**Background**

We make small floor-care appliances for a large household-appliance manufacturer, which sells them under its own name and reopens our price every year. It wants an entry-level round robot vacuum cleaner for people in flats with smooth hard floors on one level, who want fluff, hair and dust taken up daily and won't set up an app or a map. We expect to sell 200,000 a year.

**Goals**

- Suction: 300 Pa while moving 1.2 l/s of air.
- Swept width: at least 240 mm with two side brushes, which the user fits.
- Travel: at least 0.15 m/s at rated voltage. It gets away from walls and furniture unaided.
- Run time: 1.3 h per charge, at 3.7 V and 3.7 W.
- Holds 50 ml of dust that must not fall back, and carries 50 g of dust and damp mop cloth.
- The dust comes out without tools, with a pull of 20 N at most.
- One finger starts the robot where it stands, without tipping it.

**Constraints**

- Body at most 300 mm across and 75 mm high; 750 g at most.
- Works cost: EUR 7.00, cell included, packing excluded.
- Power comes from the 18650 cell that we already buy (18.4 x 65 mm, 1,500 mAh). It ships fitted but disconnected, and the user can change it with a screwdriver.
- Our 5 V charger has a 3.5 x 1.35 mm barrel plug. Charging takes 10 h at most, and the motors stay off meanwhile.
- The side brushes have 6 mm square sockets and sweep a radius of 60 mm.
- The mop cloth is held by two strips of 104 x 18 x 2 mm, 52 mm apart between centres, which must not stand proud of the underside.
- A hand pressing on the top with 50 N must not stop the fan.
- A jammed motor is cut off within 5 s.
- IEC 60335-2-2 applies.

The designer's answer:

**Leaving a wall without a processor**

The price decides the drive first. The usual answer is two geared motors, a sprung bumper with switches and a processor to reverse one wheel. That is a second gearbox, a moving shell and firmware, in a product that has to cost EUR 7.00. I take one motor and let the mechanism do the steering.

Both drive wheels sit on one solid axle in a small turret, which swivels freely about a vertical output shaft. A pair of equal mitre gears takes the shaft's turning to the axle. While the robot can move, the wheels roll and the turret keeps its heading. When a wall stops it, one tyre skids and the shaft carries the turret round until the wheels drive away. The motor stays in the fixed gearbox, so no wire crosses a moving joint.

The turret must not lock in its bearing. A push F at the floor acts 21 mm below the bearing's lower end. With about 7 mm between the bearing's ends, the reactions are 4F and 3F. At the journal's radius of 3 mm they resist with 21 mm x F x friction, while the shaft offers 9.5 mm x F, the wheel's radius. The journal alone would lock only above a friction of 0.45. With the turret's load of 3.5 N on the thrust ring, 4.7 mm from the axis, and the tyres skidding at 2.1 N, the limit is about 0.33. Greased acetal in nylon should stay near 0.15. That is why the journal is long and slim.

**Torque and speed**

Wheels of 19 mm at 200 rpm give 0.20 m/s. A size 130 motor at 8,000 rpm therefore needs about 40 to 1. An 8-tooth pinion on a 32-tooth crown gear, then 10:30 and 10:33, make 39.6. The motor's 0.76 mN m becomes 18 mN m at 60 per cent efficiency. I estimate 0.5 N to roll the robot, which is 5 mN m, and 3 mN m for each side brush, which is 6.6 mN m at the output shaft. That is about 12 of 18.

At the mass limit with its payload, 800 g, the turret carries 3.5 N. The tyres skid at about 2.1 N, or 20 mN m. With the brushes that makes 27 mN m against 69 stalled, so a wall makes the tyres slip and doesn't stall the motor.

All shafts run in plain greased bores; at these loads ball bearings would only add cost. In the reduction, acetal and PA6 gears alternate. The shafts are headed from steel wire, with steps and knurls, and each press ends on a shoulder or on the floor of a blind bore.

**Side brushes from the same motor**

The brush spindles stand 74 mm either side of the centre line, so brushes of 60 mm radius sweep 268 mm. The 28 mm left between them is covered by the suction mouth. From the gearbox to a spindle it is 70 mm. Gears would need two more idlers of about 23 mm a side, and a jammed brush would stall the drive. Round silicone belts, stretched 8 per cent, cross the gap at 3 to 1 and slip instead. Two meshing 16-tooth gears on the gearbox make the brushes turn in opposite senses.

**Three bands under a low roof**

The turret takes the front, and the cell and fan take the rear. The dust tray lies in a 51 mm tunnel across the middle and slides out sideways. I would have liked the fan directly above the tray. The tunnel's roof is at 30 mm and the fan with its upright motor needs 41. With the top and the 11 mm under the sole that makes 84 mm, against 75 allowed. So the fan stands beside the tunnel, and a flat duct under the top cover joins them. The body is 54 mm high and stands 65 mm high.

**Air and dust**

At 1.2 l/s the mouth, 87 x 17 mm, narrows to a nozzle of 80 x 4 mm, where the air runs at 3.8 m/s. The nozzle's lip stands 11.5 mm above the sole, and about 65 ml of the tray lie below it. The felt has 42 cm2 open, so air passes at 0.28 m/s and loses an estimated 130 Pa. The impeller is 47 mm across, with 14 backward-curved blades, and turns at 12,000 rpm. I estimate that it asks 0.85 mN m of a motor rated at 0.9. Two gaskets of soft closed-cell sponge seal the tray's port and the duct. Open-cell foam would leak, and a firmer sponge would lift the top cover by more than the half millimetre that I expect from this one.

Four sleeves of the top cover end 0.2 mm above the ears by which the fan is screwed to its posts. A hand on the top loads mainly the posts, not the plate that lies 1 mm above the impeller.

**Power**

The cell lies between two spring contacts behind a door with one screw. Ribs stop it at both ends, and only its button reaches past the plus ribs, so a reversed cell closes no circuit. A film tab keeps the plus contact off the cell until the user pulls it. The mop strips sit in recesses 2.2 mm deep on both sides of the door.

The board has a linear 0.25 A charger, cell protection, a resettable fuse and a comparator that latches both motors off about 2 s after a stall. The latching switch carries only signals: it works a transistor's gate and, when put off, clears the latch. So a small one will do, and the gate's line runs through the charging socket's break contact: a plug stops the motors. Leads are 24 AWG to the cell and 26 AWG to the motors. The motors' leads lie in moulded forks. The three pairs end in three different plugs, so they can't be swapped.

**Making and assembling 200,000**

At this volume every plastic piece but the film tab is injection moulded: ABS for case, tray and fan housing, PP for lid, filter frame, impeller and rollers, acetal or PA6 where things run, TPE for tyres and scraper. Walls of mostly 1.6 to 2 mm keep the mass down. Felt, gaskets and tab are die cut, and the contacts stamped. Lid, filter frame, turret cap and roller pins snap on, which saves screws and time.

The drive is built as a unit and held by three screws. Then come spindles, pulleys and belts, rollers, contacts, fan and board. The top cover closes with eight screws from below. Tray, tab, cell and door go in last. For service, the tray needs no tool, the cell one screw and what lies inside the case the eight.

**Check against the brief**

- Suction, 300 Pa at 1.2 l/s: to be tested. The impeller gives about 300 Pa at that flow and the felt alone takes 130 of them, so at most 170 Pa are left at the mouth. If the buyer wants the 300 Pa there, which I have yet to ask, the target is missed. The fan motor has only 6 per cent in hand, so that would take a stronger motor and a larger or faster impeller, and the run time worked out anew.
- Swept width: met, 268 mm against 240.
- Speed: met by calculation, 0.20 m/s at 3.7 V against 0.15.
- Leaving walls: to be tested. It depends on grease and grip.
- Run time: 1,500 mAh at 1.0 A is 1.5 h, or 3.7 W at 3.7 V; to be tested with a worn cell.
- Dust: the room is there, about 65 ml below the lip; whether fluff settles into it is to be tested. The nozzle has no flap, so the robot should be carried level. That misses the target, as the user turns the robot over to change the cloth or the cell. Before release the nozzle must get a light flap that the air opens and that springs shut in any position, and with it the suction at 1.2 l/s and a turn-over with 50 ml of dust inside must be tested. Of the 50 g payload, the tray's eight lugs carry the dust; the damp cloth's drag is to be tested.
- Tray pull: estimated at 13 N; to be tested.
- Starting without tipping: in the turret's worst heading the button tips the robot at about 5 N (5.9 N x 40/48 mm). The switch should need 3 N; to be tested. The user should hold the robot while plugging in the charger.
- Size: met, 270 mm across and 65 mm high against 300 and 75. Mass: estimated at 600 to 650 g; to be weighed.
- Cell, isolation in transit and mop strips: met. The cell has 0.7 mm of play between its end ribs and 0.3 mm in its cradles. The film is 10 mm wide against the contact's 7 and ends 0.7 mm above the cell's button. The recesses measure 106 x 19 x 2.2 mm, 52 mm apart, for strips of 104 x 18 x 2 mm. Brush sockets: the stubs taper from 6.1 to 5.98 mm and wedge in the 6 mm squares; to be tested.
- Charging: 6 h at 0.25 A plus the taper; to be tested. Motors off while charging: met by the break contact.
- 50 N on the top, stall cut-off and IEC 60335-2-2: to be tested.
- Cost: not costed, so EUR 7.00 isn't shown. Bought parts, mouldings and assembly time must be added up before release. The single drive motor, the absence of a processor, the plain bores and the snap joints serve it.

I accept some weak spots. Over the floor the air moves at only 0.9 m/s, so heavy grit mostly stays. The turret cap's hump clears the floor by 2.7 mm, which rules out rugs. Nothing senses a stair, so the instructions must forbid use near one.

design.py (build123d, millimetres) builds the pieces and their assembly, and ends with product, the parts list, where each made piece names the folder of its shop programs. Its other words: bodies: what moves as one, the first standing still; joins: how the copies of a body hold; joints: a tree, each at 0 in the pose drawn; after: joints that move first; holds_by: the pair that keeps a setting, or hand, or load; couples: gears, screws, belts and cables; cables: drawn only; order: each copy with the way it comes from, and how far; show: about six seconds of the product at work; comes_out: pulls right out; in_place: wound, tied or threaded where it sits; limbs: a latch, tab or flap that bends as part of its piece; yearly: how many are made in a year; spec: the ratings, loads, sizes and flows of such a product; turn: leaves its place by turning; aside: pushed off its place meanwhile; drives: what moves each axis; tools: tool points with their payload. Part 1 of 3:

FILE: design.py
"""The pieces are drawn in the frame of use: origin in the middle of the sole, x toward the
tray's exit, y toward the turret, z into the body. The side brushes and the mop cloth are
packed loose for the buyer and are not fitted."""
from functools import cache
from math import acos, atan2, cos, degrees, dist, pi, radians, sin, sqrt, tan

from build123d import *


def polar(radius, angle, centre=(0, 0)):
    return centre[0] + radius * cos(radians(angle)), centre[1] + radius * sin(radians(angle))


# Mouldings
WALL, THIN, RIB = 2.0, 1.6, 1.2
SKIN = 1.8
DRAFT, FINE_DRAFT = 1.0, 0.5
PRESS = 0.08  # interference between pressed mouldings
LEAD_IN, WIDE_LEAD_IN = 0.3, 0.6
FLARE_H = 1  # of the slots through which scraper and tab are threaded
GATE_WELL_D, GATE_WELL_H = 2.4, 0.3  # dimples for the gates' stubs

# Tapping screws 2.6; shafts of 2, which in the gearbox step up to 3 between what is pressed on them
SCREW_D, SCREW_HEAD_D, SCREW_HEAD_H = 2.6, 4.9, 2.16
SCREW_L, LONG_SCREW_L = 8, 10
PILOT_D, SCREW_HOLE_D, BOSS_D = 2.1, 2.9, 5.6
SHAFT_D, RUN_D, SEAT_D, PRESSED_D = 2.0, 2.2, 2.05, 1.95
STEP_D, STEP_RUN_D, BORE_FLOOR = 3.0, 3.15, 0.8  # the floor of a blind bore stops its shaft

# Case
CASE_R, BASE_R = 135, 132.5
CASE_H, SHOULDER_R = 54, 10
CEILING = CASE_H - WALL
RIM_H, EDGE_R = 9, 0.7
CLEARANCE = 11  # from the sole to the floor
CASE_SCREW_R, CASE_SCREW_ANGLE = 117.5, 22.5
CASE_SCREWS = [polar(CASE_SCREW_R, CASE_SCREW_ANGLE + 45 * k) for k in range(8)]
CASE_HOLE_D = 5.6
TOWER_H, HUB_RIB_R = 32, 25
MOP_L, MOP_W, MOP_DEPTH, MOP_OFFSET = 106, 19, 2.2, 26
DECK_Z = MOP_DEPTH + SKIN
VENTS, VENT_PITCH, VENT_W, VENT_H = 9, 4.4, 2.8, 8
SKIRT_RIBS = [15 + 30 * k for k in range(12) if k not in (0, 11)]
FORKS = [(-44, 50, 0, WALL), (-20, -39, 90, DECK_Z)]  # x, y, turn, foot

# Rollers
REAR_Y, ROLLER_X = -65.5, 82.5
ROLLERS = [(-ROLLER_X, REAR_Y), (ROLLER_X, REAR_Y)]
ROLLER_D, ROLLER_W, ROLLER_CROWN = 24, 9, 0.9
ROLLER_HUB_D, ROLLER_HUB_L, ROLLER_WEB = 5.6, 14.6, 1.8
ROLLER_Z = ROLLER_D / 2 - CLEARANCE
DOME_R, DOME_H, DOME_EDGE_R = 18.5, 6, 0.6
WINDOW_W, WINDOW_L = 15.6, 29.6
HOOD_R = ROLLER_D / 2 + 1.5
HOOD_H = ROLLER_Z + HOOD_R
PIN_L, PIN_SLOT_L, PIN_SLOT_W, CLIP_SLOT_W = 23, 27.5, 4.4, 7.2
CLIP_X, CLIP_W, CLIP_ROOT, CLIP_MOUTH, CLIP_SEAT_R = 9.8, 1.6, 6, 1.35, SHAFT_D / 2 + 0.02

# Dust tray and its tunnel
TUNNEL_END, TUNNEL_W, TUNNEL_R, TRAY_GAP = -72.3, 51, 4, 0.5
EXIT_W = 62
TRAY_H, TRAY_INSET, BIN_END = 24, 2.4, 118
TRAY_END, TRAY_W = TUNNEL_END + TRAY_GAP, TUNNEL_W - 2 * TRAY_GAP
BIN_W = TRAY_W - 2 * TRAY_INSET
LID_Z, PAD_H, LID_SKIRT = TRAY_H + THIN, 1.2, 9
LID_SIDE_GAP, LID_END_GAP, KEY_X = 0.25, 0.8, -54  # the key locates the lid along the bin
# Both gaskets are of extra soft closed-cell EPDM sponge (ASTM D1056 2A0, about 12 kPa at 25 per cent), which lets no air through.
GASKET_T, GASKET_W, GASKET_SQUEEZE, GASKET_SEAT = 3, 3, 0.9, 0.8
TUNNEL_H = LID_Z + PAD_H + GASKET_T - GASKET_SQUEEZE - GASKET_SEAT
ROOF_Z = TUNNEL_H + WALL
LUG_XS, LUG_L, LUG_Y, LUG_Z = (-54, 8, 78, 114), 18, 23, TRAY_H - THIN - 0.05
RAMP_L, LUG_RAMP_H, NOSE_RAMP_H = 4, 1.5, 0.8  # on the lugs, and over and under the tray's nose
GUIDE_Y, GUIDE_GAP = 21.4, 0.35
LID_CATCH_XS, LID_CATCH_L, LID_CATCH_Z, BARB = (-40, 94), 8, 19.7, 0.5
THUMB_L, THUMB_W = 6, 16
DETENT_X, DETENT_ROOT, DETENT_W, DETENT_BITE = -60, -44, 10, 0.6
DETENT_SWING = 3  # degrees
MOUTH_Y, MOUTH_L, MOUTH_W, FUNNEL_H = 11.2, 87, 17, 4.5
THROAT_L, THROAT_W, THROAT_H = 80, 10, 11.5
NOZZLE_W, NOZZLE_Z = 4, 10.5  # the throat's front wall leans back to a slot, in which the air runs at 3.8 m/s
NOZZLE_Y = MOUTH_Y - (THROAT_W - NOZZLE_W) / 2
SCRAPER_Y, SCRAPER_L, SCRAPER_T = 0.5, 100, 1.2
SCRAPER_H, SCRAPER_LIP = CLEARANCE - 0.15, 0.6  # the play of wheels and tray lets its lip down onto the floor
SCRAPER_BARB_XS, SCRAPER_BARB_L = (-42, -14, 14, 42), 6
FASCIA_R = 1.2
PORT, PORT_D = (78, 0), 30
# 42 cm2 of felt are open: 1.2 l/s pass it at 0.28 m/s and lose about 130 Pa.
FILTER, FILTER_L, FILTER_W, FILTER_T, FILTER_Z = (26, 0), 156, 34.4, 1, 20
FRAME_Z, PEG_D = FILTER_Z - 0.8, 2.6  # the felt is squeezed to 0.8
SKIRT_Y = BIN_W / 2 - THIN - LID_SIDE_GAP
FRAME_TAB_XS, FRAME_TAB_L, FRAME_BITE = (-50, 50), 6, 0.4
FRAME_L, FRAME_W, FRAME_R, PEG_FOOT_D = 172, 37, 3, 3.8
FRAME_WINDOWS, FRAME_BAR, GRIP_X, GRIP_L, GRIP_H = 8, 1.7, -68, 16, 7
FRAME_PEGS = [(x, y) for x in (-81.5, 81.5) for y in (-12, 12)]

# Battery bay for one 18650 cell (IEC 61960)
DOOR_X0, DOOR_X1, DOOR_W, DOOR_GAP = -41.6, 47.6, 26.2, 0.3
TAB_X, TAB_W, TAB_T, TAB_LEAN, TAB_FREE, TAB_BEND_R = -36.3, 10, 0.3, 25, 17, 3
TAB_IN = 16
DOOR_SCREW = (-51.3, REAR_Y)
LUG_PIT_X, LUG_PIT_W, LUG_PIT_H = -61, 14.5, 7
DOOR_LUG_W, DOOR_SCREW_Z = 8.4, 4.4
DOOR_RIB_Y, DOOR_RIB_Z = 9.6, 6.5
TONGUE_YS, TONGUE_W = (REAR_Y - 9.8, REAR_Y + 9.8), 4
CELL_D, CELL_L, CELL_Z, CELL_BUTTON_H = 18.4, 65, 12, 1.2
CELL_X = TAB_X + TAB_T / 2  # its plus button
CONTACT_T, CONTACT_W, CONTACT_REACH, CONTACT_R, CONTACT_Z = 0.4, 7, 3.6, 1.5, 27
CONTACT_ANGLES, CONTACT_TIP, CONTACT_FREE = (83, 37), 4, 3  # 0.8 of preload, about 2.5 N
CONTACT_FLANGE, CONTACT_SCREW, CONTACT_EYE, EYE_D = 10.5, 4.3, 8.8, 1.3
BAY_X0, BAY_X1 = CELL_X - TAB_T - CONTACT_REACH, CELL_X + CELL_L + CONTACT_REACH
BAY_W, BAY_H = 22, 22
BAY_TOP = BAY_H + WALL
CONTACT_SCREWS = [(BAY_X0 - CONTACT_SCREW, REAR_Y), (BAY_X1 + CONTACT_SCREW, REAR_Y)]
CRADLE_XS = (-22, 15)
# Ribs stop the cell at both ends. Only its button reaches past the plus ribs: a reversed cell stays 0.5 short of that contact.
PLUS_STOP, MINUS_STOP, STOP_Y, STOP_Z = CELL_X + CELL_BUTTON_H - 0.2, CELL_X + CELL_L + 0.5, 6.5, 9
FINGER_PIT, FINGER_PIT_D, FINGER_PIT_H = (CELL_X + CELL_L + 7, REAR_Y), 14.4, 10.5

# Turret, about its own axis
TURRET_Y, TURRET_TURN, WELL_D, MOUNT_X = 81, 2, 45, 25.5
WHEEL_D, WHEEL_W, TRACK = 19, 4.5, 28
TYRE_CROWN = 1.3
WHEEL_RIM_D, WHEEL_BOSS_D, TYRE_STRETCH, DOGS, DOG_H, DOG_W, DOG_T = 13.4, 4.8, 0.3, 6, 0.6, 2.5, 1.6
AXLE_Z, AXLE_L = WHEEL_D / 2 - CLEARANCE, TRACK + WHEEL_W - 2 * BORE_FLOOR
AXLE_END_D, AXLE_COLLAR_D, AXLE_COLLAR_H = 1.6, 3.6, 0.8
CARRIER_D, CARRIER_W, CARRIER_WALL = 34, 21, 1.5
CAP_Z, CAP_T = AXLE_Z - 4, 1.5
HUMP_L, HUMP_W, HUMP_H = 11, 12.4, 2.8
HOOK_Y, HOOK_W, HOOK_T, HOOK_BARB, HOOK_WINDOW_Y = 11.8, 7.4, 1.4, 0.7, 7.4
CAP_PIN, CAP_PIN_D = (7.8, -8.8), 2.6
CARRIER_TOP, THRUST_D, THRUST_Z = 9.6, 10.6, 10
JOURNAL_D, JOURNAL_Z, JOURNAL_BOSS_D, RETAINER_D, RETAINER_T = 6, 17.8, 11, 8.4, 1
MITRE_MODULE, MITRE_TEETH, MITRE_R = 0.75, 12, 5
MITRE_FRONT, MITRE_BACK, MITRE_HUB = 2.9, 7.1, 8.8  # from the apex

# Motors of size 130
MOTOR_D, MOTOR_FLATS, MOTOR_L, MOTOR_SHAFT_L = 20.1, 15.1, 25, 10
MOTOR_NOSE_D, MOTOR_NOSE_L, MOTOR_TAIL_D, MOTOR_TAIL_L, MOTOR_STUB = 6.15, 1.7, 10, 2.3, 0.7
TERMINAL_X, TERMINAL_Y, TERMINAL_Z = 3.5, 10.5, -23

# Gearbox, about the turret's axis: 8:32, 10:30, 10:33, together 39.6 to 1
MODULE, BRUSH_MODULE, PRESSURE_ANGLE, BACKLASH = 0.5, 0.75, 20, 0.06
GEAR_RUN_D, MESH_SET = 2.15, 0.1  # the shafts stand closer by MESH_SET, as the teeth push them apart through their play
MOTOR_TEETH, CROWN_TEETH, PINION_TEETH, MIDDLE_TEETH, OUTPUT_TEETH, BRUSH_TEETH = 8, 32, 10, 30, 33, 16
PINION_SHIFT, WHEEL_SHIFT = 0.4, 0.1
BOX_Z, BOX_FLOOR = 11, 12.8
BOX_TOP = BOX_FLOOR + MOTOR_FLATS
BOX_LID_TOP = BOX_TOP + THIN
BOX_X, BOX_REAR, BOX_CORNER = 22.2, -13, 3
BRUSH_GEAR_X = BRUSH_MODULE * BRUSH_TEETH / 2
OUTPUT_CENTRES, MIDDLE_CENTRES = (MODULE * ((PINION_TEETH + teeth) / 2 + PINION_SHIFT + WHEEL_SHIFT) - MESH_SET for teeth in (OUTPUT_TEETH, MIDDLE_TEETH))
MIDDLE = (BRUSH_GEAR_X, sqrt(OUTPUT_CENTRES**2 - BRUSH_GEAR_X**2))
IDLER = (-BRUSH_GEAR_X, MIDDLE[1])
CROWN = (MIDDLE[0], MIDDLE[1] + MIDDLE_CENTRES)
MOTOR_X, MOTOR_Z = CROWN[0] - 17, BOX_FLOOR + MOTOR_FLATS / 2
BOX_FRONT, POCKET_REAR = CROWN[1] + 12, CROWN[1] - 12
POCKET_END = MOTOR_X - MOTOR_L - WALL
BOX_SCREWS = [(-19.2, -10.7), (19.2, -10.7), (19.2, BOX_FRONT - BOX_CORNER), (-19.2, 3.5)]
BOX_PEGS = [(20, 9), (-5, BOX_FRONT - 2.2)]
MOUNTS = [(-MOUNT_X, 0), (MOUNT_X, 0), (6, BOX_FRONT + 3.3)]
CROWN_IN, CROWN_OUT, CROWN_TIP, CROWN_ROOT = 7.7, 8.9, 1.75, 2.8  # radii; depths under the motor's axis
CROWN_Z, MIDDLE_Z, OUTPUT_Z, GEAR_TOP = 14.2, 19.2, 22.1, 26.6
FACE_W, END_PLAY, GEAR_BOSS_D = 2.5, 0.2, 4.6
CROWN_WEB_Z, OUTPUT_WHEEL_TOP, GATE_R = MOTOR_Z - CROWN_ROOT - 1.4, OUTPUT_Z + FACE_W + 0.5, 4.8
OUTPUT_HUB_Z = JOURNAL_Z + RETAINER_T + END_PLAY
MOTOR_PINION_X, MOTOR_PINION_L = MOTOR_X + MOTOR_SHAFT_L + BORE_FLOOR, 5.2
IDLER_COLLAR_D, IDLER_COLLAR_H = 5.2, 1
SHAFT_FOOT, CROWN_PIN_L = 12, 16

# Brush drives
BRUSH_X, BRUSH_Y = 74, 72.5
BRUSHES = [(-BRUSH_X, BRUSH_Y), (BRUSH_X, BRUSH_Y)]
BRUSH_WELL_R, BRUSH_WELL_IN_R, BRUSH_WELL_BEVEL, BRUSH_WELL_H = 23, 19.7, 3, 17
STUB_W, STUB_Z, COLLAR_D, COLLAR_Z, STUB_ANGLES = 6, 6, 9.5, 13, (28, -20)
SPINDLE_D, BRUSH_TOWER_H, SQUARE_W, SQUARE_L = 7, 30, 4.6, 4
BELT_CORD, BELT_Z, SMALL_PULLEY_R, BIG_PULLEY_R, PULLEY_W = 1.8, 34.6, 4, 12, 4.2
BRUSH_GEAR_Z, PULLEY_Z = BOX_LID_TOP + END_PLAY, BRUSH_TOWER_H + END_PLAY
BELT_SPAN = dist((MIDDLE[0], TURRET_Y + MIDDLE[1]), BRUSHES[1])
BELT_ANGLE = degrees(atan2(BRUSH_Y - TURRET_Y - MIDDLE[1], BRUSH_X - MIDDLE[0]))

# Fan
FAN = (28, -39)
FAN_Z = DECK_Z + 3.6 + MOTOR_L  # the motor's face, under the scroll's floor
SCROLL_TOP = FAN_Z + 11.2
FAN_COVER_TOP = SCROLL_TOP + THIN
# At 12000 rpm and 1.2 l/s the impeller gives about 300 Pa and asks 0.85 mN m, with its disc's friction and the motor's cooling air.
IMPELLER_Z, IMPELLER_H, IMPELLER_R, IMPELLER_DISC_R, EYE_R = FAN_Z + 2.4, 7.8, 23.5, 18.5, 10.5
BLADES, BLADE_T, BLADE_SWEEP = 14, 1.1, 42
SCROLL_ARCS = ((2, 28), (-4, 34))  # centre's offset along x and radius: rear half, front half
CUTWATER_ANGLE, EXHAUST_W, EXHAUST_R = 228, 40, 131.3
FAN_POSTS = [(60, -22.5), (-12, -22.5), (-18.5, REAR_Y), (21, -71.5)]
FAN_EAR_D, DUCT_R, INLET_R, GRILLE_BARS, GRILLE_RING_R = 11, 19, 13, 6, 5
COOLING_D, COOLING_Y = 3, 11.8
SLEEVE_BORE, SLEEVE_GAP = 6.2, 0.2
DUCT_GASKET_T, DUCT_GASKET_W, DUCT_SQUEEZE = 3, 5, 1.1
DUCT_L, DUCT_ANGLE = dist(FAN, PORT), degrees(atan2(PORT[1] - FAN[1], PORT[0] - FAN[0]))

# Board, switch and sockets
BOARD, BOARD_W, BOARD_L, BOARD_R, BOARD_T, BOARD_Z = (-100, 0), 42, 60, 2, 1.6, 25.5
BOARD_TOP = BOARD_Z + BOARD_T
BOARD_SCREWS, BOARD_PEGS, BOARD_HOLE_D = [(-17, -26), (17, 26)], [(-17, 26), (17, -26)], 2.9
SWITCH_AT, JACK_AT, LED_AT = (-1, 0), (-1, -19), (-1, 17)
# The three leads have three kinds of plug, so that they go on only one way. Place, pitch, poles, width, length, height.
CELL_SOCKET = ((16, -13), 2.5, 2, 5.75, 7.4, 7)  # JST XH
FAN_SOCKET = ((16, 0), 2, 3, 4.5, 7.9, 6)  # JST PH, its middle pole empty
DRIVE_SOCKET = ((16, 13), 2, 2, 4.5, 5.9, 6)  # JST PH
SWITCH_PINS = [(x, y) for y in (-2.7, 2.7) for x in (-2.5, 0, 2.5)]
JACK_PINS, LED_PINS = [(-2.5, 0), (2.5, 0), (0, 2.8)], [(-1.27, 0), (1.27, 0)]  # the socket's pin, sleeve and break contact
LEG_D, LEG_HOLE_D, LEG_L = 0.6, 0.8, 3
CELL_POST_W, CELL_HOLE_D = 0.64, 1.0  # the square posts of JST XH, and their standard hole
SWITCH_W, PLUNGER_W, PLUNGER_H, BUTTON_TRAVEL, BUTTON_LATCHED = 8.5, 3, 6, 2.5, 1.5
STACK_PLAY = 0.6  # between what stands on the board and the top cover
JACK_H, JACK_WELL_D, PLUG_GRIP_H = 14, 11.5, 2
BUTTON_D, BUTTON_TOP, BUTTON_GUIDE_Z = 14, CASE_H - 0.4, 48
BUTTON_Z, BUTTON_FLANGE_Z = BOARD_TOP + SWITCH_W + BUTTON_TRAVEL + 0.5, BUTTON_GUIDE_Z - STACK_PLAY


# ---------------------------------------------------------------- sketches and features


def moved(spots, by):
    return [(x + by[0], y + by[1]) for x, y in spots]


def on_board(spot):
    return BOARD[0] + spot[0], BOARD[1] + spot[1]


def discs(d, z, *spots, bore=0):
    """Circles or rings at height z."""
    with BuildSketch(Plane.XY.offset(z)) as sketch:
        with Locations(*(spots or [(0, 0)])):
            Circle(d / 2)
            if bore:
                Circle(bore / 2, mode=Mode.SUBTRACT)
    return sketch.sketch


def pads(w, l, z, *spots, r=0, turn=0):
    """Rectangles at height z, w along x and l along y."""
    with BuildSketch(Plane.XY.offset(z)) as sketch:
        with Locations(*(spots or [(0, 0)])):
            RectangleRounded(w, l, r, rotation=turn) if r else Rectangle(w, l, rotation=turn)
    return sketch.sketch


def span(x0, x1, l, z, *ys, r=0):
    """Rectangles from x0 to x1 at height z."""
    return pads(x1 - x0, l, z, *[((x0 + x1) / 2, y) for y in ys or [0]], r=r)


def section(plane, *points):
    with BuildSketch(plane) as sketch:
        Polygon(*points, align=None)
    return sketch.sketch


def drafted(sketch, z, angle=FINE_DRAFT):
    """The sketch extruded up or down to height z, narrowing by the mould's draft."""
    start = sketch.faces()[0].center().Z
    with BuildPart() as prism:
        for face in sketch.faces():
            with BuildPart() as one:
                extrude(face, amount=z - start, dir=(0, 0, 1))
                sides = [f for f in one.faces() if abs(f.normal_at().Z) < 0.01]
                draft(sides, Plane((0, 0, start), z_dir=(0, 0, z - start)), angle)
    return prism.part


def rise(sketch, z, angle=FINE_DRAFT, mode=Mode.ADD):
    """Extrudes the sketch to height z in the piece that is being built, with draft."""
    if angle:
        add(drafted(sketch, z, angle), mode=mode)
    else:
        extrude(sketch, amount=z - sketch.faces()[0].center().Z, dir=(0, 0, 1), mode=mode)


def cut(sketch, z, angle=0):
    rise(sketch, z, angle, Mode.SUBTRACT)


def turned(*points):
    """The solid of revolution of an (r, z) outline."""
    with BuildPart() as solid:
        revolve(section(Plane.XZ, *points), Axis.Z)
    return solid.part


def bore(d, z0, z1, *spots, lead=LEAD_IN):
    """Cuts straight cored holes, with a lead-in at z0."""
    tool = turned((0, z0), (d / 2 + lead, z0), (d / 2, z0 + (lead if z1 > z0 else -lead)), (d / 2, z1), (0, z1))
    with Locations(*(spots or [(0, 0)])):
        add(tool, mode=Mode.SUBTRACT)


def pilots(z0, z1, *spots):
    """Cuts deep pilot holes for tapping screws, drafted so that they have their size where the thread grips."""
    cut(discs(PILOT_D + 0.08, z0, *spots), z1, FINE_DRAFT)


def lean(height, angle=DRAFT):
    return height * tan(radians(angle))


def bent_strip(start, heading, legs, angles, radius, thickness):
    """Section in XZ of a strip whose inside face runs from start through legs and clockwise bends."""
    inside, outside, at = [], [], start
    with BuildSketch(Plane.XZ) as sketch:
        with BuildLine():
            for leg, angle in zip(legs, (*angles, 0)):
                end = polar(leg, heading, at)
                inside.append(Line(at, end))
                outside.append(Line(polar(thickness, heading + 90, at), polar(thickness, heading + 90, end)))
                if angle:
                    centre = polar(radius, heading - 90, end)
                    CenterArc(centre, radius, heading + 90, -angle)
                    CenterArc(centre, radius + thickness, heading + 90, -angle)
                    heading -= angle
                    at = polar(radius, heading + 90, centre)
            Line(inside[0] @ 0, outside[0] @ 0)
            Line(inside[-1] @ 1, outside[-1] @ 1)
        make_face()
    return sketch.sketch


# ---------------------------------------------------------------- gear teeth


def involute(angle):
    return tan(angle) - angle


def flank(module, teeth, shift, tip):
    """(radius, half angle) of a tooth at its root, and at the foot, middle and tip of its involute."""
    alpha, pitch_r = radians(PRESSURE_ANGLE), module * teeth / 2
    base_r, root_r = pitch_r * cos(alpha), pitch_r - module * (1.25 - shift)
    half = (module * (pi / 2 + 2 * shift * tan(alpha)) - BACKLASH) / (2 * pitch_r) + involute(alpha)
    foot, tip_r = max(base_r, root_r + module / 5), pitch_r + module * (tip + shift)
    return [(r, degrees(half - involute(acos(min(base_r / r, 1))))) for r in (root_r, foot, (foot + tip_r) / 2, tip_r)]


def toothed(teeth, side, z):
    """A gear's outline at height z from one side of a tooth; the first tooth points along +x."""
    pitch = 360 / teeth
    with BuildSketch(Plane.XY.offset(z)) as sketch:
        with BuildLine():
            for k in range(teeth):
                up, down = ([polar(r, k * pitch + way * half) for r, half in side] for way in (-1, 1))
                Line(up[0], up[1])
                ThreePointArc(up[1:])
                Line(up[3], down[3])
                ThreePointArc(down[1:])
                Line(down[1], down[0])
                Line(down[0], polar(side[0][0], (k + 1) * pitch - side[0][1]))
        make_face()
    return sketch.sketch


def spur(teeth, shift, z, module=MODULE):
    return toothed(teeth, flank(module, teeth, shift, 0.85 if teeth < 12 else 1), z)


def mitre_section(z):
    """The teeth of a mitre gear, cut square to its axis at z from the apex."""
    pitch_r, side = MITRE_MODULE * MITRE_TEETH / 2, []
    for r, half in flank(MITRE_MODULE, MITRE_TEETH * sqrt(2), 0, 0.95):
        side.append((z * r / (2 * sqrt(2) * pitch_r - r), half * sqrt(2)))
    return toothed(MITRE_TEETH, side, z)


def crown_section(radius):
    """A crown tooth at that radius: the rack that rolls on the motor's pinion there. z = 0 is the pinion's axis."""
    alpha, pitch_r = radians(PRESSURE_ANGLE), MODULE * MOTOR_TEETH / 2
    roll_r = radius * MOTOR_TEETH / CROWN_TEETH
    slope = acos(pitch_r * cos(alpha) / roll_r)
    tooth = MODULE * (pi / 2 + 2 * PINION_SHIFT * tan(alpha)) / (2 * pitch_r) + involute(alpha) - involute(slope)
    half = roll_r * (pi / MOTOR_TEETH - tooth) - BACKLASH / 2
    top, foot = (max(half + (depth - roll_r) * tan(slope), 0.08) for depth in (CROWN_TIP, CROWN_ROOT))
    return section(Plane.YZ.offset(radius), (-foot, -CROWN_ROOT), (foot, -CROWN_ROOT), (top, -CROWN_TIP), (-top, -CROWN_TIP))


def meshed(angle, teeth, at, other_teeth, other_at):
    """How a gear is turned to mesh with one that stands at that angle."""
    way = degrees(atan2(other_at[1] - at[1], other_at[0] - at[0]))
    return way + 180 + 180 / other_teeth + (way - angle) * teeth / other_teeth


def belt_groove(radius):
    """The room of the round belt in a pulley, with flanks that open by 30 degrees."""
    with BuildPart() as groove:
        with BuildSketch(Plane.XZ):
            with BuildLine():
                seat = CenterArc((radius, BELT_Z), BELT_CORD / 2, 105, 150)
                Polyline(seat @ 0, seat @ 0 + Vector(polar(2, 15)), seat @ 1 + Vector(polar(2, -15)), seat @ 1)
            make_face()
        revolve(axis=Axis.Z)
    return groove.part


# ---------------------------------------------------------------- base


def hood(grow, foot):
    """A roller's room, or with grow its hood."""
    with BuildPart() as room:
        rise(pads(WINDOW_W + 2 * grow, WINDOW_L + 2 * grow, foot), HOOD_H + grow, DRAFT)
        fillet(room.faces().sort_by(Axis.Z)[-1].edges().filter_by(Axis.X), HOOD_R + grow)
    return room.part


def dome(inset, top):
    """A roller's boss, or with inset its hollow."""
    radius = (DOME_R**2 + DOME_H**2) / (2 * DOME_H)
    with BuildPart() as cap:
        with BuildSketch(Plane.XZ):
            with Locations((0, radius - DOME_H)):
                Circle(radius - inset)
            with Locations((0, top)):
                Rectangle(radius, radius, align=(Align.MIN, Align.MAX), mode=Mode.INTERSECT)
        revolve(axis=Axis.Z)
    return cap.part


def pin_clips():
    """Two saddles that carry a roller's pin, and two pairs of fingers that keep it from dropping out."""
    lip, root, saddle_x = CLIP_MOUTH / 2, CLIP_ROOT - ROLLER_Z, WINDOW_W / 2 + 0.4
    with BuildPart() as clips:
        rise(pads(RIB, CLIP_SLOT_W + 0.4, CLIP_ROOT, (-saddle_x, 0), (saddle_x, 0)), ROLLER_Z + 0.1)
        with Locations((0, 0, ROLLER_Z)):
            Cylinder(CLIP_SEAT_R, PIN_L, rotation=(0, 90, 0), mode=Mode.SUBTRACT)
        with BuildSketch(Plane.YZ.offset(CLIP_X), Plane.YZ.offset(-CLIP_X - CLIP_W)):
            with Locations((0, ROLLER_Z)):
                for way in (-1, 1):
                    finger = ((lip - 0.1, root), (lip, -1), (1.25, -1.7), (2.25, -1.7), (2.35, root))
                    Polygon(*[(way * y, z) for y, z in finger][::way], align=None)
        extrude(amount=CLIP_W)
    return clips.part


@cache
def clip_windows():
    """Windows between the fingers, through which the mould forms the pins' seats from inside, so that the lips draw freely."""
    top, x = CLIP_ROOT + THIN, CLIP_X + CLIP_W / 2
    with BuildPart(mode=Mode.PRIVATE) as pair:
        with BuildSketch(Plane.YZ):
            with BuildLine():
                seat = CenterArc((0, ROLLER_Z), CLIP_SEAT_R, 180, 180)
                half = CLIP_SEAT_R + lean(top - ROLLER_Z)
                Polyline(seat @ 1, (half, top), (-half, top), seat @ 0)
            make_face()
        extrude(amount=PIN_L, both=True)
        rise(pads(CLIP_W + 0.6, CLIP_SLOT_W, top, (-x, 0), (x, 0)), -WALL, DRAFT, Mode.INTERSECT)
    with BuildPart() as windows:
        with Locations(*ROLLERS):
            add(pair.part)
    return windows.part


def finger_pit(grow, z):
    """Room for a fingertip behind the cell's minus end."""
    return discs(FINGER_PIT_D + 2 * grow, z, FINGER_PIT) + span(BAY_X1 - 1, FINGER_PIT[0], FINGER_PIT_D + 2 * grow, z, REAR_Y)


@cache
def sole_pockets():
    """All that is sunk into the base from the sole's side."""
    collar_r, journal_r = COLLAR_D / 2 + 0.75, SPINDLE_D / 2 + 0.12
    brush_well = turned((0, 0), (BRUSH_WELL_R, 0), (BRUSH_WELL_IN_R, BRUSH_WELL_BEVEL), (BRUSH_WELL_IN_R - 0.4, BRUSH_WELL_H),
                        (collar_r, BRUSH_WELL_H), (collar_r - 0.1, BRUSH_WELL_H + 1), (journal_r + LEAD_IN, BRUSH_WELL_H + 1),
                        (journal_r, BRUSH_WELL_H + 1 + LEAD_IN), (journal_r - 0.11, BRUSH_TOWER_H), (0, BRUSH_TOWER_H))
    roller_room = hood(0, -DOME_H)
    with BuildPart() as pockets:
        rise(span(TUNNEL_END, 2 * CASE_R, TUNNEL_W, 0, r=TUNNEL_R), TUNNEL_H)
        rise(discs(PORT_D + 2 * GASKET_W + 0.6, TUNNEL_H, PORT), TUNNEL_H + GASKET_SEAT, 5)
        rise(pads(MOP_L, MOP_W, 0, (0, REAR_Y - MOP_OFFSET), (0, REAR_Y + MOP_OFFSET), r=0.6), MOP_DEPTH, 5)
        rise(discs(CASE_HOLE_D, 0, *CASE_SCREWS), TOWER_H - WALL)
        rise(discs(WELL_D, 0, (0, TURRET_Y)), BOX_Z)
        rise(discs(2.5, 0, *moved(MOUNTS[:2], (0, TURRET_Y))), WALL)
        with Locations(*BRUSHES):
            add(brush_well)
        with Locations(*ROLLERS):
            add(roller_room)
        rise(pads(PIN_SLOT_L + 0.4, PIN_SLOT_W, -DOME_H, *ROLLERS), ROLLER_Z - SHAFT_D / 2, 3)
        rise(pads(PIN_L + 2.2, CLIP_SLOT_W, -DOME_H, *ROLLERS, r=1), CLIP_ROOT, DRAFT)
        # Door seat, cell bay with its finger pit, and the sloping pit for the door's lug
        rise(span(DOOR_X0, DOOR_X1, DOOR_W, 0, REAR_Y, r=1), SKIN, DRAFT)
        rise(span(BAY_X0, BAY_X1, BAY_W, SKIN, REAR_Y, r=1), BAY_H)
        rise(finger_pit(0, SKIN), FINGER_PIT_H, DRAFT)
        loft([span(LUG_PIT_X, DOOR_X0 + 5, LUG_PIT_W, 0, REAR_Y, r=3.5) & span(LUG_PIT_X - 1, DOOR_X0 + 0.2, DOOR_W, 0, REAR_Y),
              span(LUG_PIT_X + 3.5, DOOR_X0 + 5, LUG_PIT_W - 1, LUG_PIT_H, REAR_Y, r=3) & span(LUG_PIT_X, DOOR_X0 - 0.1, DOOR_W, LUG_PIT_H, REAR_Y)], ruled=True)
    return pockets.part


def lug_windows():
    """Windows in the tunnel's corners, through which the mould forms the tops of the tray's lugs and their ramps."""
    foot = LUG_Z - LUG_RAMP_H
    with BuildPart() as windows:
        rise(pads(LUG_L + 2, 8, ROOF_Z, *[(x, way * (LUG_Y + 3.7)) for x in LUG_XS for way in (-1, 1)]), foot, DRAFT)
        for x in LUG_XS:
            start, end = x - LUG_L / 2 - 2, x + LUG_L / 2
            extrude(section(Plane.XZ, (start, foot), (end, foot), (end - RAMP_L, LUG_Z), (start, LUG_Z)), amount=TUNNEL_W, both=True, mode=Mode.SUBTRACT)
    return windows.part


def make_base():
    mounts = moved(MOUNTS, (0, TURRET_Y))
    board_screws, board_pegs = moved(BOARD_SCREWS, BOARD), moved(BOARD_PEGS, BOARD)
    with BuildPart() as base:
        # Sole with its rim
        add(turned((0, 0), (BASE_R, 0), (BASE_R - lean(RIM_H), RIM_H), (BASE_R - WALL + lean(RIM_H), RIM_H), (BASE_R - WALL, WALL), (0, WALL)))
        fillet(base.faces().sort_by(Axis.Z)[0].edges(), EDGE_R)

        # Roller bosses, cored out round the hoods and the pins' seats
        with BuildPart(mode=Mode.PRIVATE) as hollow:
            add(dome(WALL, WALL))
            cut(pads(WINDOW_W + 2 * SKIN - 0.4, 2 * DOME_R, -DOME_H), WALL, DRAFT)
            cut(pads(2 * DOME_R + 2, CLIP_SLOT_W + 2 * THIN - 0.2, -DOME_H), WALL, DRAFT)
        boss, cover = dome(0, 0), hood(SKIN, 0)
        with Locations(*ROLLERS):
            add(boss)
            add(hollow.part, mode=Mode.SUBTRACT)
            add(cover)
        rise(pads(PIN_L + 2 + 2 * THIN, CLIP_SLOT_W + 2 * THIN - 0.4, WALL, *ROLLERS, r=2), CLIP_ROOT + THIN, DRAFT)

        # Tray tunnel, the frame round its exit, and the chimney to the fan
        rise(span(TUNNEL_END - WALL, 2 * CASE_R, TUNNEL_W + 2 * WALL, 0, r=TUNNEL_R + WALL) & discs(2 * CASE_R - 2, 0), ROOF_Z)
        rise(discs(2 * CASE_R, 0, bore=2 * BASE_R - 2) & span(0, 2 * CASE_R, EXIT_W, 0), ROOF_Z, DRAFT)
        rise(discs(PORT_D + 2 * (GASKET_W + WALL), ROOF_Z, PORT), ROOF_Z + GASKET_SEAT, 5)
        rise(discs(PORT_D + 2 * WALL, ROOF_Z, PORT), SCROLL_TOP)

        # Deck over the mop recesses, battery bay, bosses for the contacts and the door
        rise(pads(MOP_L + 2 * SKIN, 2 * MOP_OFFSET + MOP_W + 2 * SKIN, WALL, (0, REAR_Y), r=2), DECK_Z, DRAFT)
        rise(span(BAY_X0 - SKIN, BAY_X1 + SKIN, BAY_W + 2 * SKIN, DECK_Z, REAR_Y, r=2.5), BAY_TOP)
        loft([span(LUG_PIT_X - 1.2, BAY_X0 - 1, LUG_PIT_W + 2 * SKIN, WALL, REAR_Y, r=4.5),
              span(LUG_PIT_X + 2.3, BAY_X0 - 1, LUG_PIT_W + 2 * SKIN - 1, LUG_PIT_H + SKIN, REAR_Y, r=4)], ruled=True)
        rise(discs(BOSS_D, LUG_PIT_H, DOOR_SCREW), LUG_PIT_H + 7)
        rise(finger_pit(THIN, DECK_Z), FINGER_PIT_H + THIN, DRAFT)
        rise(discs(BOSS_D, DECK_Z, *CONTACT_SCREWS), CONTACT_Z)
        rise(span(CONTACT_SCREWS[0][0], BAY_X0 - 0.1, 3, DECK_Z, REAR_Y) + span(BAY_X1 + 0.1, CONTACT_SCREWS[1][0], 3, DECK_Z, REAR_Y), CONTACT_Z)

        # Brush wells with their towers, turret well, gearbox mounts
        tower_r = SPINDLE_D / 2 + SKIN
        tower = turned((0, WALL), (BRUSH_WELL_R + 0.5, WALL), (BRUSH_WELL_IN_R + SKIN, BRUSH_WELL_BEVEL + 1), (BRUSH_WELL_IN_R + SKIN - 0.4, BRUSH_WELL_H + WALL),
                       (tower_r + 2, BRUSH_WELL_H + WALL), (tower_r + 0.1, BRUSH_WELL_H + 4), (tower_r, BRUSH_TOWER_H), (0, BRUSH_TOWER_H))
        with Locations(*BRUSHES):
            add(tower)
        rise(discs(WELL_D + 2 * THIN, WALL, (0, TURRET_Y)), BOX_Z - 1.4)
        rise(discs(BOSS_D, WALL, *mounts), BOX_Z)

        # Screw towers with ribs to the rim; posts for the board and the fan
        rise(discs(CASE_HOLE_D + 2 * THIN + 0.2, WALL, *CASE_SCREWS), TOWER_H)
        for x, y in CASE_SCREWS:
            angle = degrees(atan2(y, x))
            rise(pads(11, RIB, WALL, polar(BASE_R - 6.8, angle), turn=angle), RIM_H - 1)
        rise(discs(BOSS_D, WALL, *board_screws), BOARD_Z)
        rise(discs(4.2, WALL, *board_pegs), BOARD_Z)
        rise(discs(BOARD_HOLE_D - 0.2, BOARD_Z, *board_pegs), BOARD_TOP + 0.5, 5)
        rise(discs(BOSS_D, TUNNEL_H, *FAN_POSTS[:2]), SCROLL_TOP - THIN)
        rise(discs(BOSS_D + 0.4, DECK_Z, *FAN_POSTS[2:]), SCROLL_TOP - THIN)

        # Seat and back rest of the fan motor, forks for the leads
        rise(discs(MOTOR_TAIL_D + 3, DECK_Z, FAN, bore=MOTOR_TAIL_D + 0.2), FAN_Z - MOTOR_L)
        rise(pads(THIN, 12, DECK_Z, (FAN[0] + MOTOR_FLATS / 2 + 1, FAN[1])), 18)
        for x, y, turn, foot in FORKS:
            rise(pads(1.4, 4, foot, polar(2, turn, (x, y)), polar(-2, turn, (x, y)), turn=turn), foot + 7)

        # The pockets, with rounded lips at the rollers' windows, and the clips for the rollers' pins
        add(sole_pockets(), mode=Mode.SUBTRACT)
        domes = base.faces().filter_by(GeomType.SPHERE).sort_by(SortBy.AREA)[-len(ROLLERS):]
        fillet([lip for lip in domes.edges() if lip.center().Z < -DOME_EDGE_R and abs(lip.center().Y - REAR_Y) > 0.1], DOME_EDGE_R)
        clips = pin_clips()
        with Locations(*ROLLERS):
            add(clips)
        add(clip_windows(), mode=Mode.SUBTRACT)

        # In the tunnel: ramped lugs that carry the tray, ramped guide ribs, and the detent on its tongue
        rise(pads(LUG_L, 4, LUG_Z - WALL, *[(x, way * (LUG_Y + 2)) for x in LUG_XS for way in (-1, 1)], r=1), LUG_Z, 0)
        add(lug_windows(), mode=Mode.SUBTRACT)
        start, end, edge = TUNNEL_END + 5, LUG_XS[-1] + LUG_L / 2, LID_Z + GUIDE_GAP
        for y in (-GUIDE_Y, GUIDE_Y):
            extrude(section(Plane.XZ.offset(y), (start, TUNNEL_H), (start + 0.1, edge), (end - 2 * RAMP_L, edge), (end, TUNNEL_H)), amount=RIB / 2, both=True)
        cut(span(DETENT_X - 4.5, DETENT_ROOT, DETENT_W + 3, TUNNEL_H) - span(DETENT_X - 3, DETENT_ROOT, DETENT_W, TUNNEL_H), ROOF_Z)
        nose = LID_Z - DETENT_BITE
        drop = TUNNEL_H - nose
        extrude(section(Plane.XZ, (DETENT_X - 0.4 - drop, TUNNEL_H), (DETENT_X - 0.4, nose), (DETENT_X + 0.4, nose), (DETENT_X + 0.4 + drop, TUNNEL_H)), amount=1.5, both=True)
        cut(discs(PORT_D + 0.3, SCROLL_TOP, PORT), TUNNEL_H, FINE_DRAFT)

        # In the bay: cradles and ramped end stops for the cell, windows for the contacts and the door's tongues
        for x in CRADLE_XS:
            with BuildSketch(Plane.YZ.offset(x)):
                with Locations((REAR_Y, CELL_Z + 2)):
                    Rectangle(BAY_W + 1, BAY_H - CELL_Z - 1.5, align=(Align.CENTER, Align.MIN))
                with Locations((REAR_Y, CELL_Z)):
                    Circle(CELL_D / 2 + 0.15, mode=Mode.SUBTRACT)
            extrude(amount=RIB / 2, both=True)
        for wall, face, way in ((BAY_X0 - 0.3, PLUS_STOP, 1), (BAY_X1 + 0.3, MINUS_STOP, -1)):
            stop = ((wall, BAY_H), (wall + way * 0.15, STOP_Z), (face - way, STOP_Z), (face, STOP_Z + 2), (face + way * 0.1, BAY_H))
            with BuildPart():
                extrude(section(Plane.XZ.offset(-REAR_Y), *stop), amount=BAY_W / 2, both=True)
                rise(pads(BAY_W, RIB + 0.2, BAY_H, (face, REAR_Y - STOP_Y), (face, REAR_Y + STOP_Y)), STOP_Z, mode=Mode.INTERSECT)
        cut(pads(4.4, CONTACT_W + 0.4, BAY_H, (BAY_X0 + 2.2, REAR_Y), (BAY_X1 - 2.2, REAR_Y)), BAY_TOP)
        cut(span(DOOR_X1 - 6, DOOR_X1 - 0.05, TONGUE_W + 1, SKIN, *TONGUE_YS), DECK_Z)
        cut(span(DOOR_X1 - 1, DOOR_X1 + 3, TONGUE_W + 1, WALL, *TONGUE_YS), DECK_Z)

        # Screw holes
        cut(discs(SCREW_HOLE_D, TOWER_H - WALL, *CASE_SCREWS), TOWER_H)
        pilots(BOX_Z, WALL, *mounts)
        pilots(BOARD_Z, WALL + 1, *board_screws)
        pilots(SCROLL_TOP - THIN, ROOF_Z, *FAN_POSTS[:2])
        pilots(SCROLL_TOP - THIN, BAY_TOP, *FAN_POSTS[2:])
        pilots(CONTACT_Z, LUG_PIT_H + SKIN, CONTACT_SCREWS[0])
        pilots(CONTACT_Z, FINGER_PIT_H + THIN, CONTACT_SCREWS[1])
        cut(discs(PILOT_D, LUG_PIT_H, DOOR_SCREW), LUG_PIT_H + 7)
    return base.part


# ---------------------------------------------------------------- top cover and button


def duct_outline(radius, z):
    """The air duct from the chimney to the fan's inlet."""
    with BuildSketch(Plane.XY.offset(z)) as sketch:
        SlotArc(Edge.make_line(FAN, PORT), 2 * radius)
    return sketch.sketch


def drum(radius, top, shoulder):
    with BuildPart() as solid:
        add(turned((0, 0), (radius, 0), (radius - lean(top), top), (0, top)))
        fillet(solid.faces().sort_by(Axis.Z)[-1].edges(), shoulder)
    return solid.part


def cover_room():
    """The inside of the top cover, with the notch for the tray's exit."""
    with BuildPart() as room:
        add(drum(CASE_R - SKIN, CEILING, SHOULDER_R - WALL))
        rise(span(BIN_END, 2 * CASE_R, EXIT_W + 1.2, 0), ROOF_Z + 0.5, DRAFT)
    return room.part


def make_top_cover():
    button, jack, led = on_board(SWITCH_AT), on_board(JACK_AT), on_board(LED_AT)
    well_z = BOARD_TOP + JACK_H + STACK_PLAY
    with BuildPart() as cover:
        add(drum(CASE_R, CASE_H, SHOULDER_R))

        # Hollowed out between the ribs that seat on the base's rim
        with BuildPart(mode=Mode.SUBTRACT):
            add(cover_room())
            for angle in SKIRT_RIBS:
                cut(pads(6, 1.7, CEILING, polar(BASE_R - 0.5, angle), turn=angle), RIM_H + 0.1, FINE_DRAFT)

        # Screw bosses, and the wall of the air duct
        rise(discs(BOSS_D + 0.4, CEILING, *CASE_SCREWS), TOWER_H)
        pilots(TOWER_H, CEILING, *CASE_SCREWS)
        rise(duct_outline(DUCT_R + 0.8, CEILING) - duct_outline(DUCT_R - 0.8, CEILING), FAN_COVER_TOP + DUCT_GASKET_T - DUCT_SQUEEZE)

        # Ribs that stiffen the top, outside the duct
        with BuildSketch(Plane.XY.offset(CEILING), mode=Mode.PRIVATE) as ribs:
            with PolarLocations((CASE_SCREW_R + HUB_RIB_R) / 2 - 1, len(CASE_SCREWS), CASE_SCREW_ANGLE):
                Rectangle(CASE_SCREW_R - HUB_RIB_R - 2, RIB)
            Circle(HUB_RIB_R + RIB / 2)
            Circle(HUB_RIB_R - RIB / 2, mode=Mode.SUBTRACT)
        rise(ribs.sketch - duct_outline(DUCT_R, CEILING), CEILING - 2.8, 0)

        # Sleeves round the fan's screws, which pass a load on the top to the base's posts and keep it off the impeller
        rise(discs(SLEEVE_BORE + 2 * RIB + 0.2, CEILING, *FAN_POSTS), FAN_COVER_TOP + SLEEVE_GAP)
        cut(discs(SLEEVE_BORE, FAN_COVER_TOP, *FAN_POSTS), CEILING, FINE_DRAFT)

        # Button guide, well for the charging plug, indicator hole
        rise(discs(BUTTON_D + 3.4, CEILING, button), BUTTON_GUIDE_Z)
        cut(discs(BUTTON_D + 0.6, BUTTON_GUIDE_Z, button), CASE_H, FINE_DRAFT)
        rise(discs(JACK_WELL_D + 2 * THIN, CEILING, jack), well_z, DRAFT)
        cut(discs(JACK_WELL_D, CASE_H, jack), well_z + RIB, DRAFT)
        cut(discs(5, well_z, jack), well_z + RIB)
        bore(3.4, CEILING, CASE_H, led)

        # Exhaust slots in the rear of the skirt
        with BuildSketch(Plane.XZ.offset(CASE_R + 1)):
            with Locations((0, (FAN_Z + THIN + SCROLL_TOP) / 2)):
                with GridLocations(VENT_PITCH, 0, VENTS, 1):
                    SlotOverall(VENT_H, VENT_W, rotation=90)
        extrude(amount=-7, mode=Mode.SUBTRACT)
    return cover.part


def make_button():
    with BuildPart() as button:
        rise(discs(BUTTON_D, BUTTON_FLANGE_Z), BUTTON_TOP)
        fillet(button.faces().sort_by(Axis.Z)[-1].edges(), 0.8)
        rise(discs(BUTTON_D + 2.4, BUTTON_FLANGE_Z), BUTTON_FLANGE_Z - RIB)
        cut(discs(BUTTON_D - 2.8, BUTTON_FLANGE_Z - RIB), BUTTON_TOP - THIN, FINE_DRAFT)
        rise(discs(6.2, BUTTON_TOP - THIN), BUTTON_Z)
        cut(pads(PLUNGER_W - PRESS, PLUNGER_W - PRESS, BUTTON_Z), BOARD_TOP + SWITCH_W + PLUNGER_H)
        cut(discs(2.6, BUTTON_Z), BUTTON_TOP - THIN, FINE_DRAFT)
    return button.part


# ---------------------------------------------------------------- dust tray


def bin_outline(inset, z):
    """The bin's outside, less inset."""
    return span(TRAY_END + inset, BIN_END - inset, BIN_W - 2 * inset, z, r=max(3.5 - inset, 0.8))


def bin_room():
    return drafted(bin_outline(THIN, TRAY_H), SKIN)


def funnel():
    """The suction mouth, and its throat that narrows to the nozzle."""
    throat, nozzle = pads(THROAT_L, THROAT_W, FUNNEL_H, (0, MOUTH_Y)), pads(THROAT_L - 0.2, NOZZLE_W, NOZZLE_Z, (0, NOZZLE_Y + 0.1))
    with BuildPart() as mouth:
        loft([pads(MOUTH_L, MOUTH_W, 0, (0, MOUTH_Y)), throat, nozzle], ruled=True)
        rise(nozzle, THROAT_H)
    return mouth.part


def nose_ramp(z, way):
    """The wedge that is taken off the tray's nose at height z: way is 1 under the flanges, -1 on top of the lid."""
    with BuildPart() as wedge:
        ramp = ((TRAY_END - RAMP_L, z), (TRAY_END + RAMP_L, z), (TRAY_END - RAMP_L, z + way * 2 * NOSE_RAMP_H))
        extrude(section(Plane.XZ, *ramp), amount=TRAY_W, both=True)
    return wedge.part

def make_tray():
    with BuildPart() as tray:
        # Face, and the fascia that follows the rim
        with BuildSketch(mode=Mode.PRIVATE) as face:
            add(span(TRAY_END, 2 * CASE_R, TRAY_W, 0, r=TUNNEL_R - TRAY_GAP) & discs(2 * CASE_R, 0))
            fillet([corner for corner in vertices() if corner.X > BIN_END and abs(corner.Y) > BIN_W / 2], FASCIA_R)
        rise(face.sketch, SKIN, 0)
        rise(Pos(0, 0, SKIN) * face.sketch - discs(2 * CASE_R - 5, SKIN), TUNNEL_H - 0.4, 0.75)

        # Bin, its side walls run on to the fascia, the flanges that ride on the lugs, and the key for the lid
        rise(bin_outline(0, SKIN), TRAY_H)
        rise(span(BIN_END - 5, CASE_R - 3.5, SKIN, SKIN, (BIN_W - SKIN) / 2, (SKIN - BIN_W) / 2), TRAY_H)
        with BuildPart():
            rise(span(TRAY_END + 0.25, BIN_END - 2, TRAY_W - 0.2, TRAY_H - THIN, r=TUNNEL_R - TRAY_GAP), TRAY_H, 0)
            add(nose_ramp(TRAY_H - THIN, 1), mode=Mode.SUBTRACT)
        add(bin_room(), mode=Mode.SUBTRACT)
        rise(pads(RIB + 0.3, 2.6, SKIN, (KEY_X, SKIRT_Y - 0.3)), TRAY_H - 1.3)

        # Finger notch in the fascia
        with BuildSketch(Plane.YZ.offset(BIN_END + 5)):
            with Locations((0, TUNNEL_H)):
                Trapezoid(26, 30, 95)
            fillet(vertices().group_by(Axis.Y)[0], 6)
        extrude(amount=15, mode=Mode.SUBTRACT)

        # Funnel, and the nozzle that keeps the dust from falling back
        nozzle = pads(THROAT_L + 2 * THIN - 0.2, NOZZLE_W + 2 * THIN, NOZZLE_Z + 0.4, (0, NOZZLE_Y + 0.1))
        loft([pads(MOUTH_L + 0.8, MOUTH_W + 0.8, SKIN, (0, MOUTH_Y)), pads(THROAT_L + 2 * THIN, THROAT_W + 2 * THIN, FUNNEL_H + 0.4, (0, MOUTH_Y)), nozzle], ruled=True)
        rise(nozzle, THROAT_H)
        add(funnel(), mode=Mode.SUBTRACT)

        # Slit for the scraper with its lead-in, windows for the lid's barbs
        cut(pads(SCRAPER_L + 0.6, SCRAPER_T + 0.1, 0, (0, SCRAPER_Y)), SKIN)
        cut(pads(SCRAPER_L + 1.6, SCRAPER_T + 1.1, SKIN, (0, SCRAPER_Y)), SKIN - FLARE_H, 30)
        cut(pads(LID_CATCH_L + 2, 5, LID_CATCH_Z - 3, *[(x, way * BIN_W / 2) for x in LID_CATCH_XS for way in (-1, 1)]), LID_CATCH_Z)
    return tray.part


def frame_windows(way):
    """Windows in one side of the lid's skirt, for the tabs of the filter frame."""
    with BuildPart() as windows:
        rise(pads(FRAME_TAB_L + 1, 3, FRAME_Z - WALL - 0.05, *[(FILTER[0] + x, way * SKIRT_Y) for x in FRAME_TAB_XS]), FRAME_Z + 0.2, 0)
    return windows.part


def skirt_outline(inset):
    end = THIN + LID_END_GAP + inset
    return span(TRAY_END + end, BIN_END - end, 2 * (SKIRT_Y - inset), TRAY_H, r=2 - inset)


def make_tray_lid():
    wall_y, edge = BIN_W / 2 - THIN, TRAY_H - LID_SKIRT
    with BuildPart() as lid:
        rise(span(TRAY_END + 0.4, BIN_END - 0.2, TRAY_W - 0.6, TRAY_H, r=TUNNEL_R - TRAY_GAP), LID_Z, 0)
        rise(span(BIN_END - 3, BIN_END + THUMB_L, THUMB_W, TRAY_H, r=2), LID_Z, 0)
        add(nose_ramp(LID_Z, -1), mode=Mode.SUBTRACT)

        # Skirt with a lead-in, and the slot for the bin's key
        rise(skirt_outline(0) - skirt_outline(RIB), edge)
        chamfer(lid.faces().sort_by(Axis.Z)[0].outer_wire().edges(), 0.4)
        slot = ((1.8, edge), (0.85, edge + 3), (0.8, TRAY_H - 1))
        extrude(section(Plane.XZ.offset(-SKIRT_Y), *[(KEY_X + x, z) for x, z in slot], *[(KEY_X - x, z) for x, z in slot[::-1]]), amount=1.5, both=True, mode=Mode.SUBTRACT)

        # Barbs with a return ramp of 45 degrees, so that a thumb lifts the lid
        barb = ((-0.5, -3.4), (BARB, -1), (BARB, -BARB - 0.05), (-0.5, 0.45))
        for way in (-1, 1):
            add(frame_windows(way), mode=Mode.SUBTRACT)
            for x in LID_CATCH_XS:
                extrude(section(Plane.YZ.offset(x), *[(way * (wall_y + y), LID_CATCH_Z + z) for y, z in barb]), amount=LID_CATCH_L / 2, both=True)

        # Ramped pad that meets the gasket; the detent's groove, sunk so that it passes clear of the foam
        half, depth = PORT_D / 2 + GASKET_W + 1, DETENT_BITE + 0.1
        extrude(section(Plane.XZ, (PORT[0] - half - 6, LID_Z), (PORT[0] + half + 6, LID_Z), (PORT[0] + half, LID_Z + PAD_H), (PORT[0] - half, LID_Z + PAD_H)), amount=half, both=True)
        rise(pads(6, 10, TRAY_H, (DETENT_X, 0), r=1), TRAY_H - depth, 10)
        x0, x1 = DETENT_X - 0.35, DETENT_X + 1
        extrude(section(Plane.XZ, (x0 - depth, LID_Z), (x0, LID_Z - depth), (x1, LID_Z - depth), (x1 + depth, LID_Z)), amount=3.5, both=True, mode=Mode.SUBTRACT)

        # Barred port, the filter's seat with a rib that backs the felt, and the pegs that locate felt and frame
        cut(discs(PORT_D - 1, TRAY_H, PORT) - pads(WALL, PORT_D, TRAY_H, PORT) - pads(PORT_D, WALL, TRAY_H, PORT), LID_Z + PAD_H)
        rise(pads(FILTER_L, FILTER_W, TRAY_H, FILTER, r=3) - pads(FILTER_L - 2 * RIB, FILTER_W - 2 * RIB, TRAY_H, FILTER, r=3 - RIB), FILTER_Z)
        rise(span(FILTER[0] - FILTER_L / 2 + RIB / 2, PORT[0] - PORT_D / 2 - 1, RIB, TRAY_H), FILTER_Z)
        rise(discs(PEG_FOOT_D, TRAY_H, *moved(FRAME_PEGS, FILTER)), FRAME_Z)
        peg = turned((0, FRAME_Z), (PEG_D / 2, FRAME_Z), (PEG_D / 2, FRAME_Z - 2.2), (PEG_D / 2 - LEAD_IN, FRAME_Z - 2.6), (0, FRAME_Z - 2.6))
        with Locations(*moved(FRAME_PEGS, FILTER)):
            add(peg)
    return lid.part


def make_filter_frame():
    pitch_x, pitch_y = (FILTER_L - 2 * RIB + FRAME_BAR) / FRAME_WINDOWS, (FILTER_W - 2 * RIB + FRAME_BAR) / 2
    with BuildPart() as frame:
        rise(pads(FRAME_L, FRAME_W, 0, r=FRAME_R), WALL, 0)
        with BuildSketch():
            with GridLocations(pitch_x, pitch_y, FRAME_WINDOWS, 2):
                RectangleRounded(pitch_x - FRAME_BAR, pitch_y - FRAME_BAR, 1.5)
        extrude(amount=WALL, mode=Mode.SUBTRACT)
        cut(discs(PEG_D + 0.3, 0, *FRAME_PEGS), WALL)

        # Tabs that snap into the lid's skirt and come out over 45 degrees, and a fin to peel the frame off by
        root, skirt = FRAME_W / 2 - 0.5, SKIRT_Y - RIB + 0.05
        tab = ((root, 0), (skirt, 0), (skirt + FRAME_BITE, FRAME_BITE), (skirt + FRAME_BITE, FRAME_BITE + 0.3), (skirt - 0.3, WALL), (root, WALL))
        for way in (-1, 1):
            for x in FRAME_TAB_XS:
                extrude(section(Plane.YZ.offset(x), *[(way * y, z) for y, z in tab]), amount=FRAME_TAB_L / 2, both=True)
        rise(pads(GRIP_L, THIN, 0, (GRIP_X, 0), r=0.6), -GRIP_H, DRAFT)
    return frame.part


def make_filter():
    with BuildPart() as felt:
        extrude(pads(FRAME_L + 1, FRAME_W, 0, r=FRAME_R), amount=FILTER_T)
        cut(discs(PEG_FOOT_D, 0, *FRAME_PEGS), FILTER_T)
    return felt.part


def make_scraper():
    """A soft blade that thins to its lip. It drops through its slit from inside the tray, and is pulled from below until its barbs are through."""
    front, back = SCRAPER_T / 2, -SCRAPER_T / 2
    with BuildPart() as scraper:
        blade = ((front, SKIN), (back, SKIN), (back, -2), (front - SCRAPER_LIP, -SCRAPER_H), (front, -SCRAPER_H))
        extrude(section(Plane.YZ, *blade), amount=SCRAPER_L / 2, both=True)
        fillet(scraper.edges().filter_by(Axis.Y).group_by(Axis.Z)[0], 1.5)
        rise(pads(SCRAPER_L + 3, 3 + SCRAPER_T, SKIN, (0, -1.5)), SKIN + 1.4, 0)  # the heel
        barb = ((0, -0.05), (back - BARB, -0.05), (back - BARB, -0.4), (back, -2), (0, -2))
        for x in SCRAPER_BARB_XS:
            extrude(section(Plane.YZ.offset(x), *barb), amount=SCRAPER_BARB_L / 2, both=True)
    return scraper.part


def make_tray_gasket():
    with BuildPart() as gasket:
        extrude(discs(PORT_D + 2 * GASKET_W, 0, bore=PORT_D), amount=GASKET_T)
    return gasket.part


# ---------------------------------------------------------------- battery door, contacts, tab


def make_door():
    x0, x1, leg = DOOR_X0 + DOOR_GAP, DOOR_X1 - DOOR_GAP, DOOR_X0 - DOOR_GAP
    with BuildPart() as door:
        rise(span(x0, x1, DOOR_W - 2 * DOOR_GAP, 0, REAR_Y, r=0.8), SKIN, 0)

        # Sunk lug with the screw's counterbore
        slant = lean(LUG_PIT_H)
        extrude(section(Plane.XZ.offset(-REAR_Y), (leg - THIN, 0), (x0 + 1, 0), (x0 + 1, SKIN), (leg, SKIN), (leg - slant, LUG_PIT_H), (leg - THIN - slant, LUG_PIT_H)),
                amount=(LUG_PIT_W - 3) / 2, both=True)
        rise(span(DOOR_SCREW[0], leg - 1, DOOR_LUG_W, LUG_PIT_H, REAR_Y), LUG_PIT_H - THIN)
        rise(discs(DOOR_LUG_W, LUG_PIT_H, DOOR_SCREW) + span(DOOR_SCREW[0], DOOR_SCREW[0] + DOOR_LUG_W / 2, DOOR_LUG_W, LUG_PIT_H, REAR_Y), 1)
        cut(discs(SCREW_HEAD_D + 0.5, 1, DOOR_SCREW), DOOR_SCREW_Z, FINE_DRAFT)
        cut(discs(SCREW_HOLE_D, DOOR_SCREW_Z, DOOR_SCREW), LUG_PIT_H)

        # Slot for the tab, flared inside; tongues, and ribs that keep the cell up and stiffen the door
        cut(pads(1.2, TAB_W + 1.5, 0, (TAB_X, REAR_Y)), SKIN)
        cut(pads(2.2, TAB_W + 2.5, SKIN, (TAB_X, REAR_Y)), SKIN - FLARE_H, 30)
        rise(span(x1 - 3, x1, TONGUE_W, SKIN, *TONGUE_YS), WALL + 0.1, 0)
        rise(span(x1 - 3, x1 + 2.3, TONGUE_W, WALL + 0.1, *TONGUE_YS), WALL + 1.5, 0)
        rise(pads(RIB, 10, SKIN, *[(x, REAR_Y) for x in CRADLE_XS]), CELL_Z - CELL_D / 2 - 0.15, 0)
        rise(span(BAY_X0 + 1.5, BAY_X1 - 1, RIB, SKIN, REAR_Y - DOOR_RIB_Y, REAR_Y + DOOR_RIB_Y), DOOR_RIB_Z)
    return door.part


def contact_legs():
    """Straight lengths of a contact: flange, leaf and tip, so that its knee meets the cell's axis."""
    leaf = (CONTACT_Z - CELL_Z - CONTACT_R) / sin(radians(CONTACT_ANGLES[0]))
    return CONTACT_FLANGE + CONTACT_REACH - CONTACT_T - CONTACT_R - leaf * cos(radians(CONTACT_ANGLES[0])), leaf, CONTACT_TIP
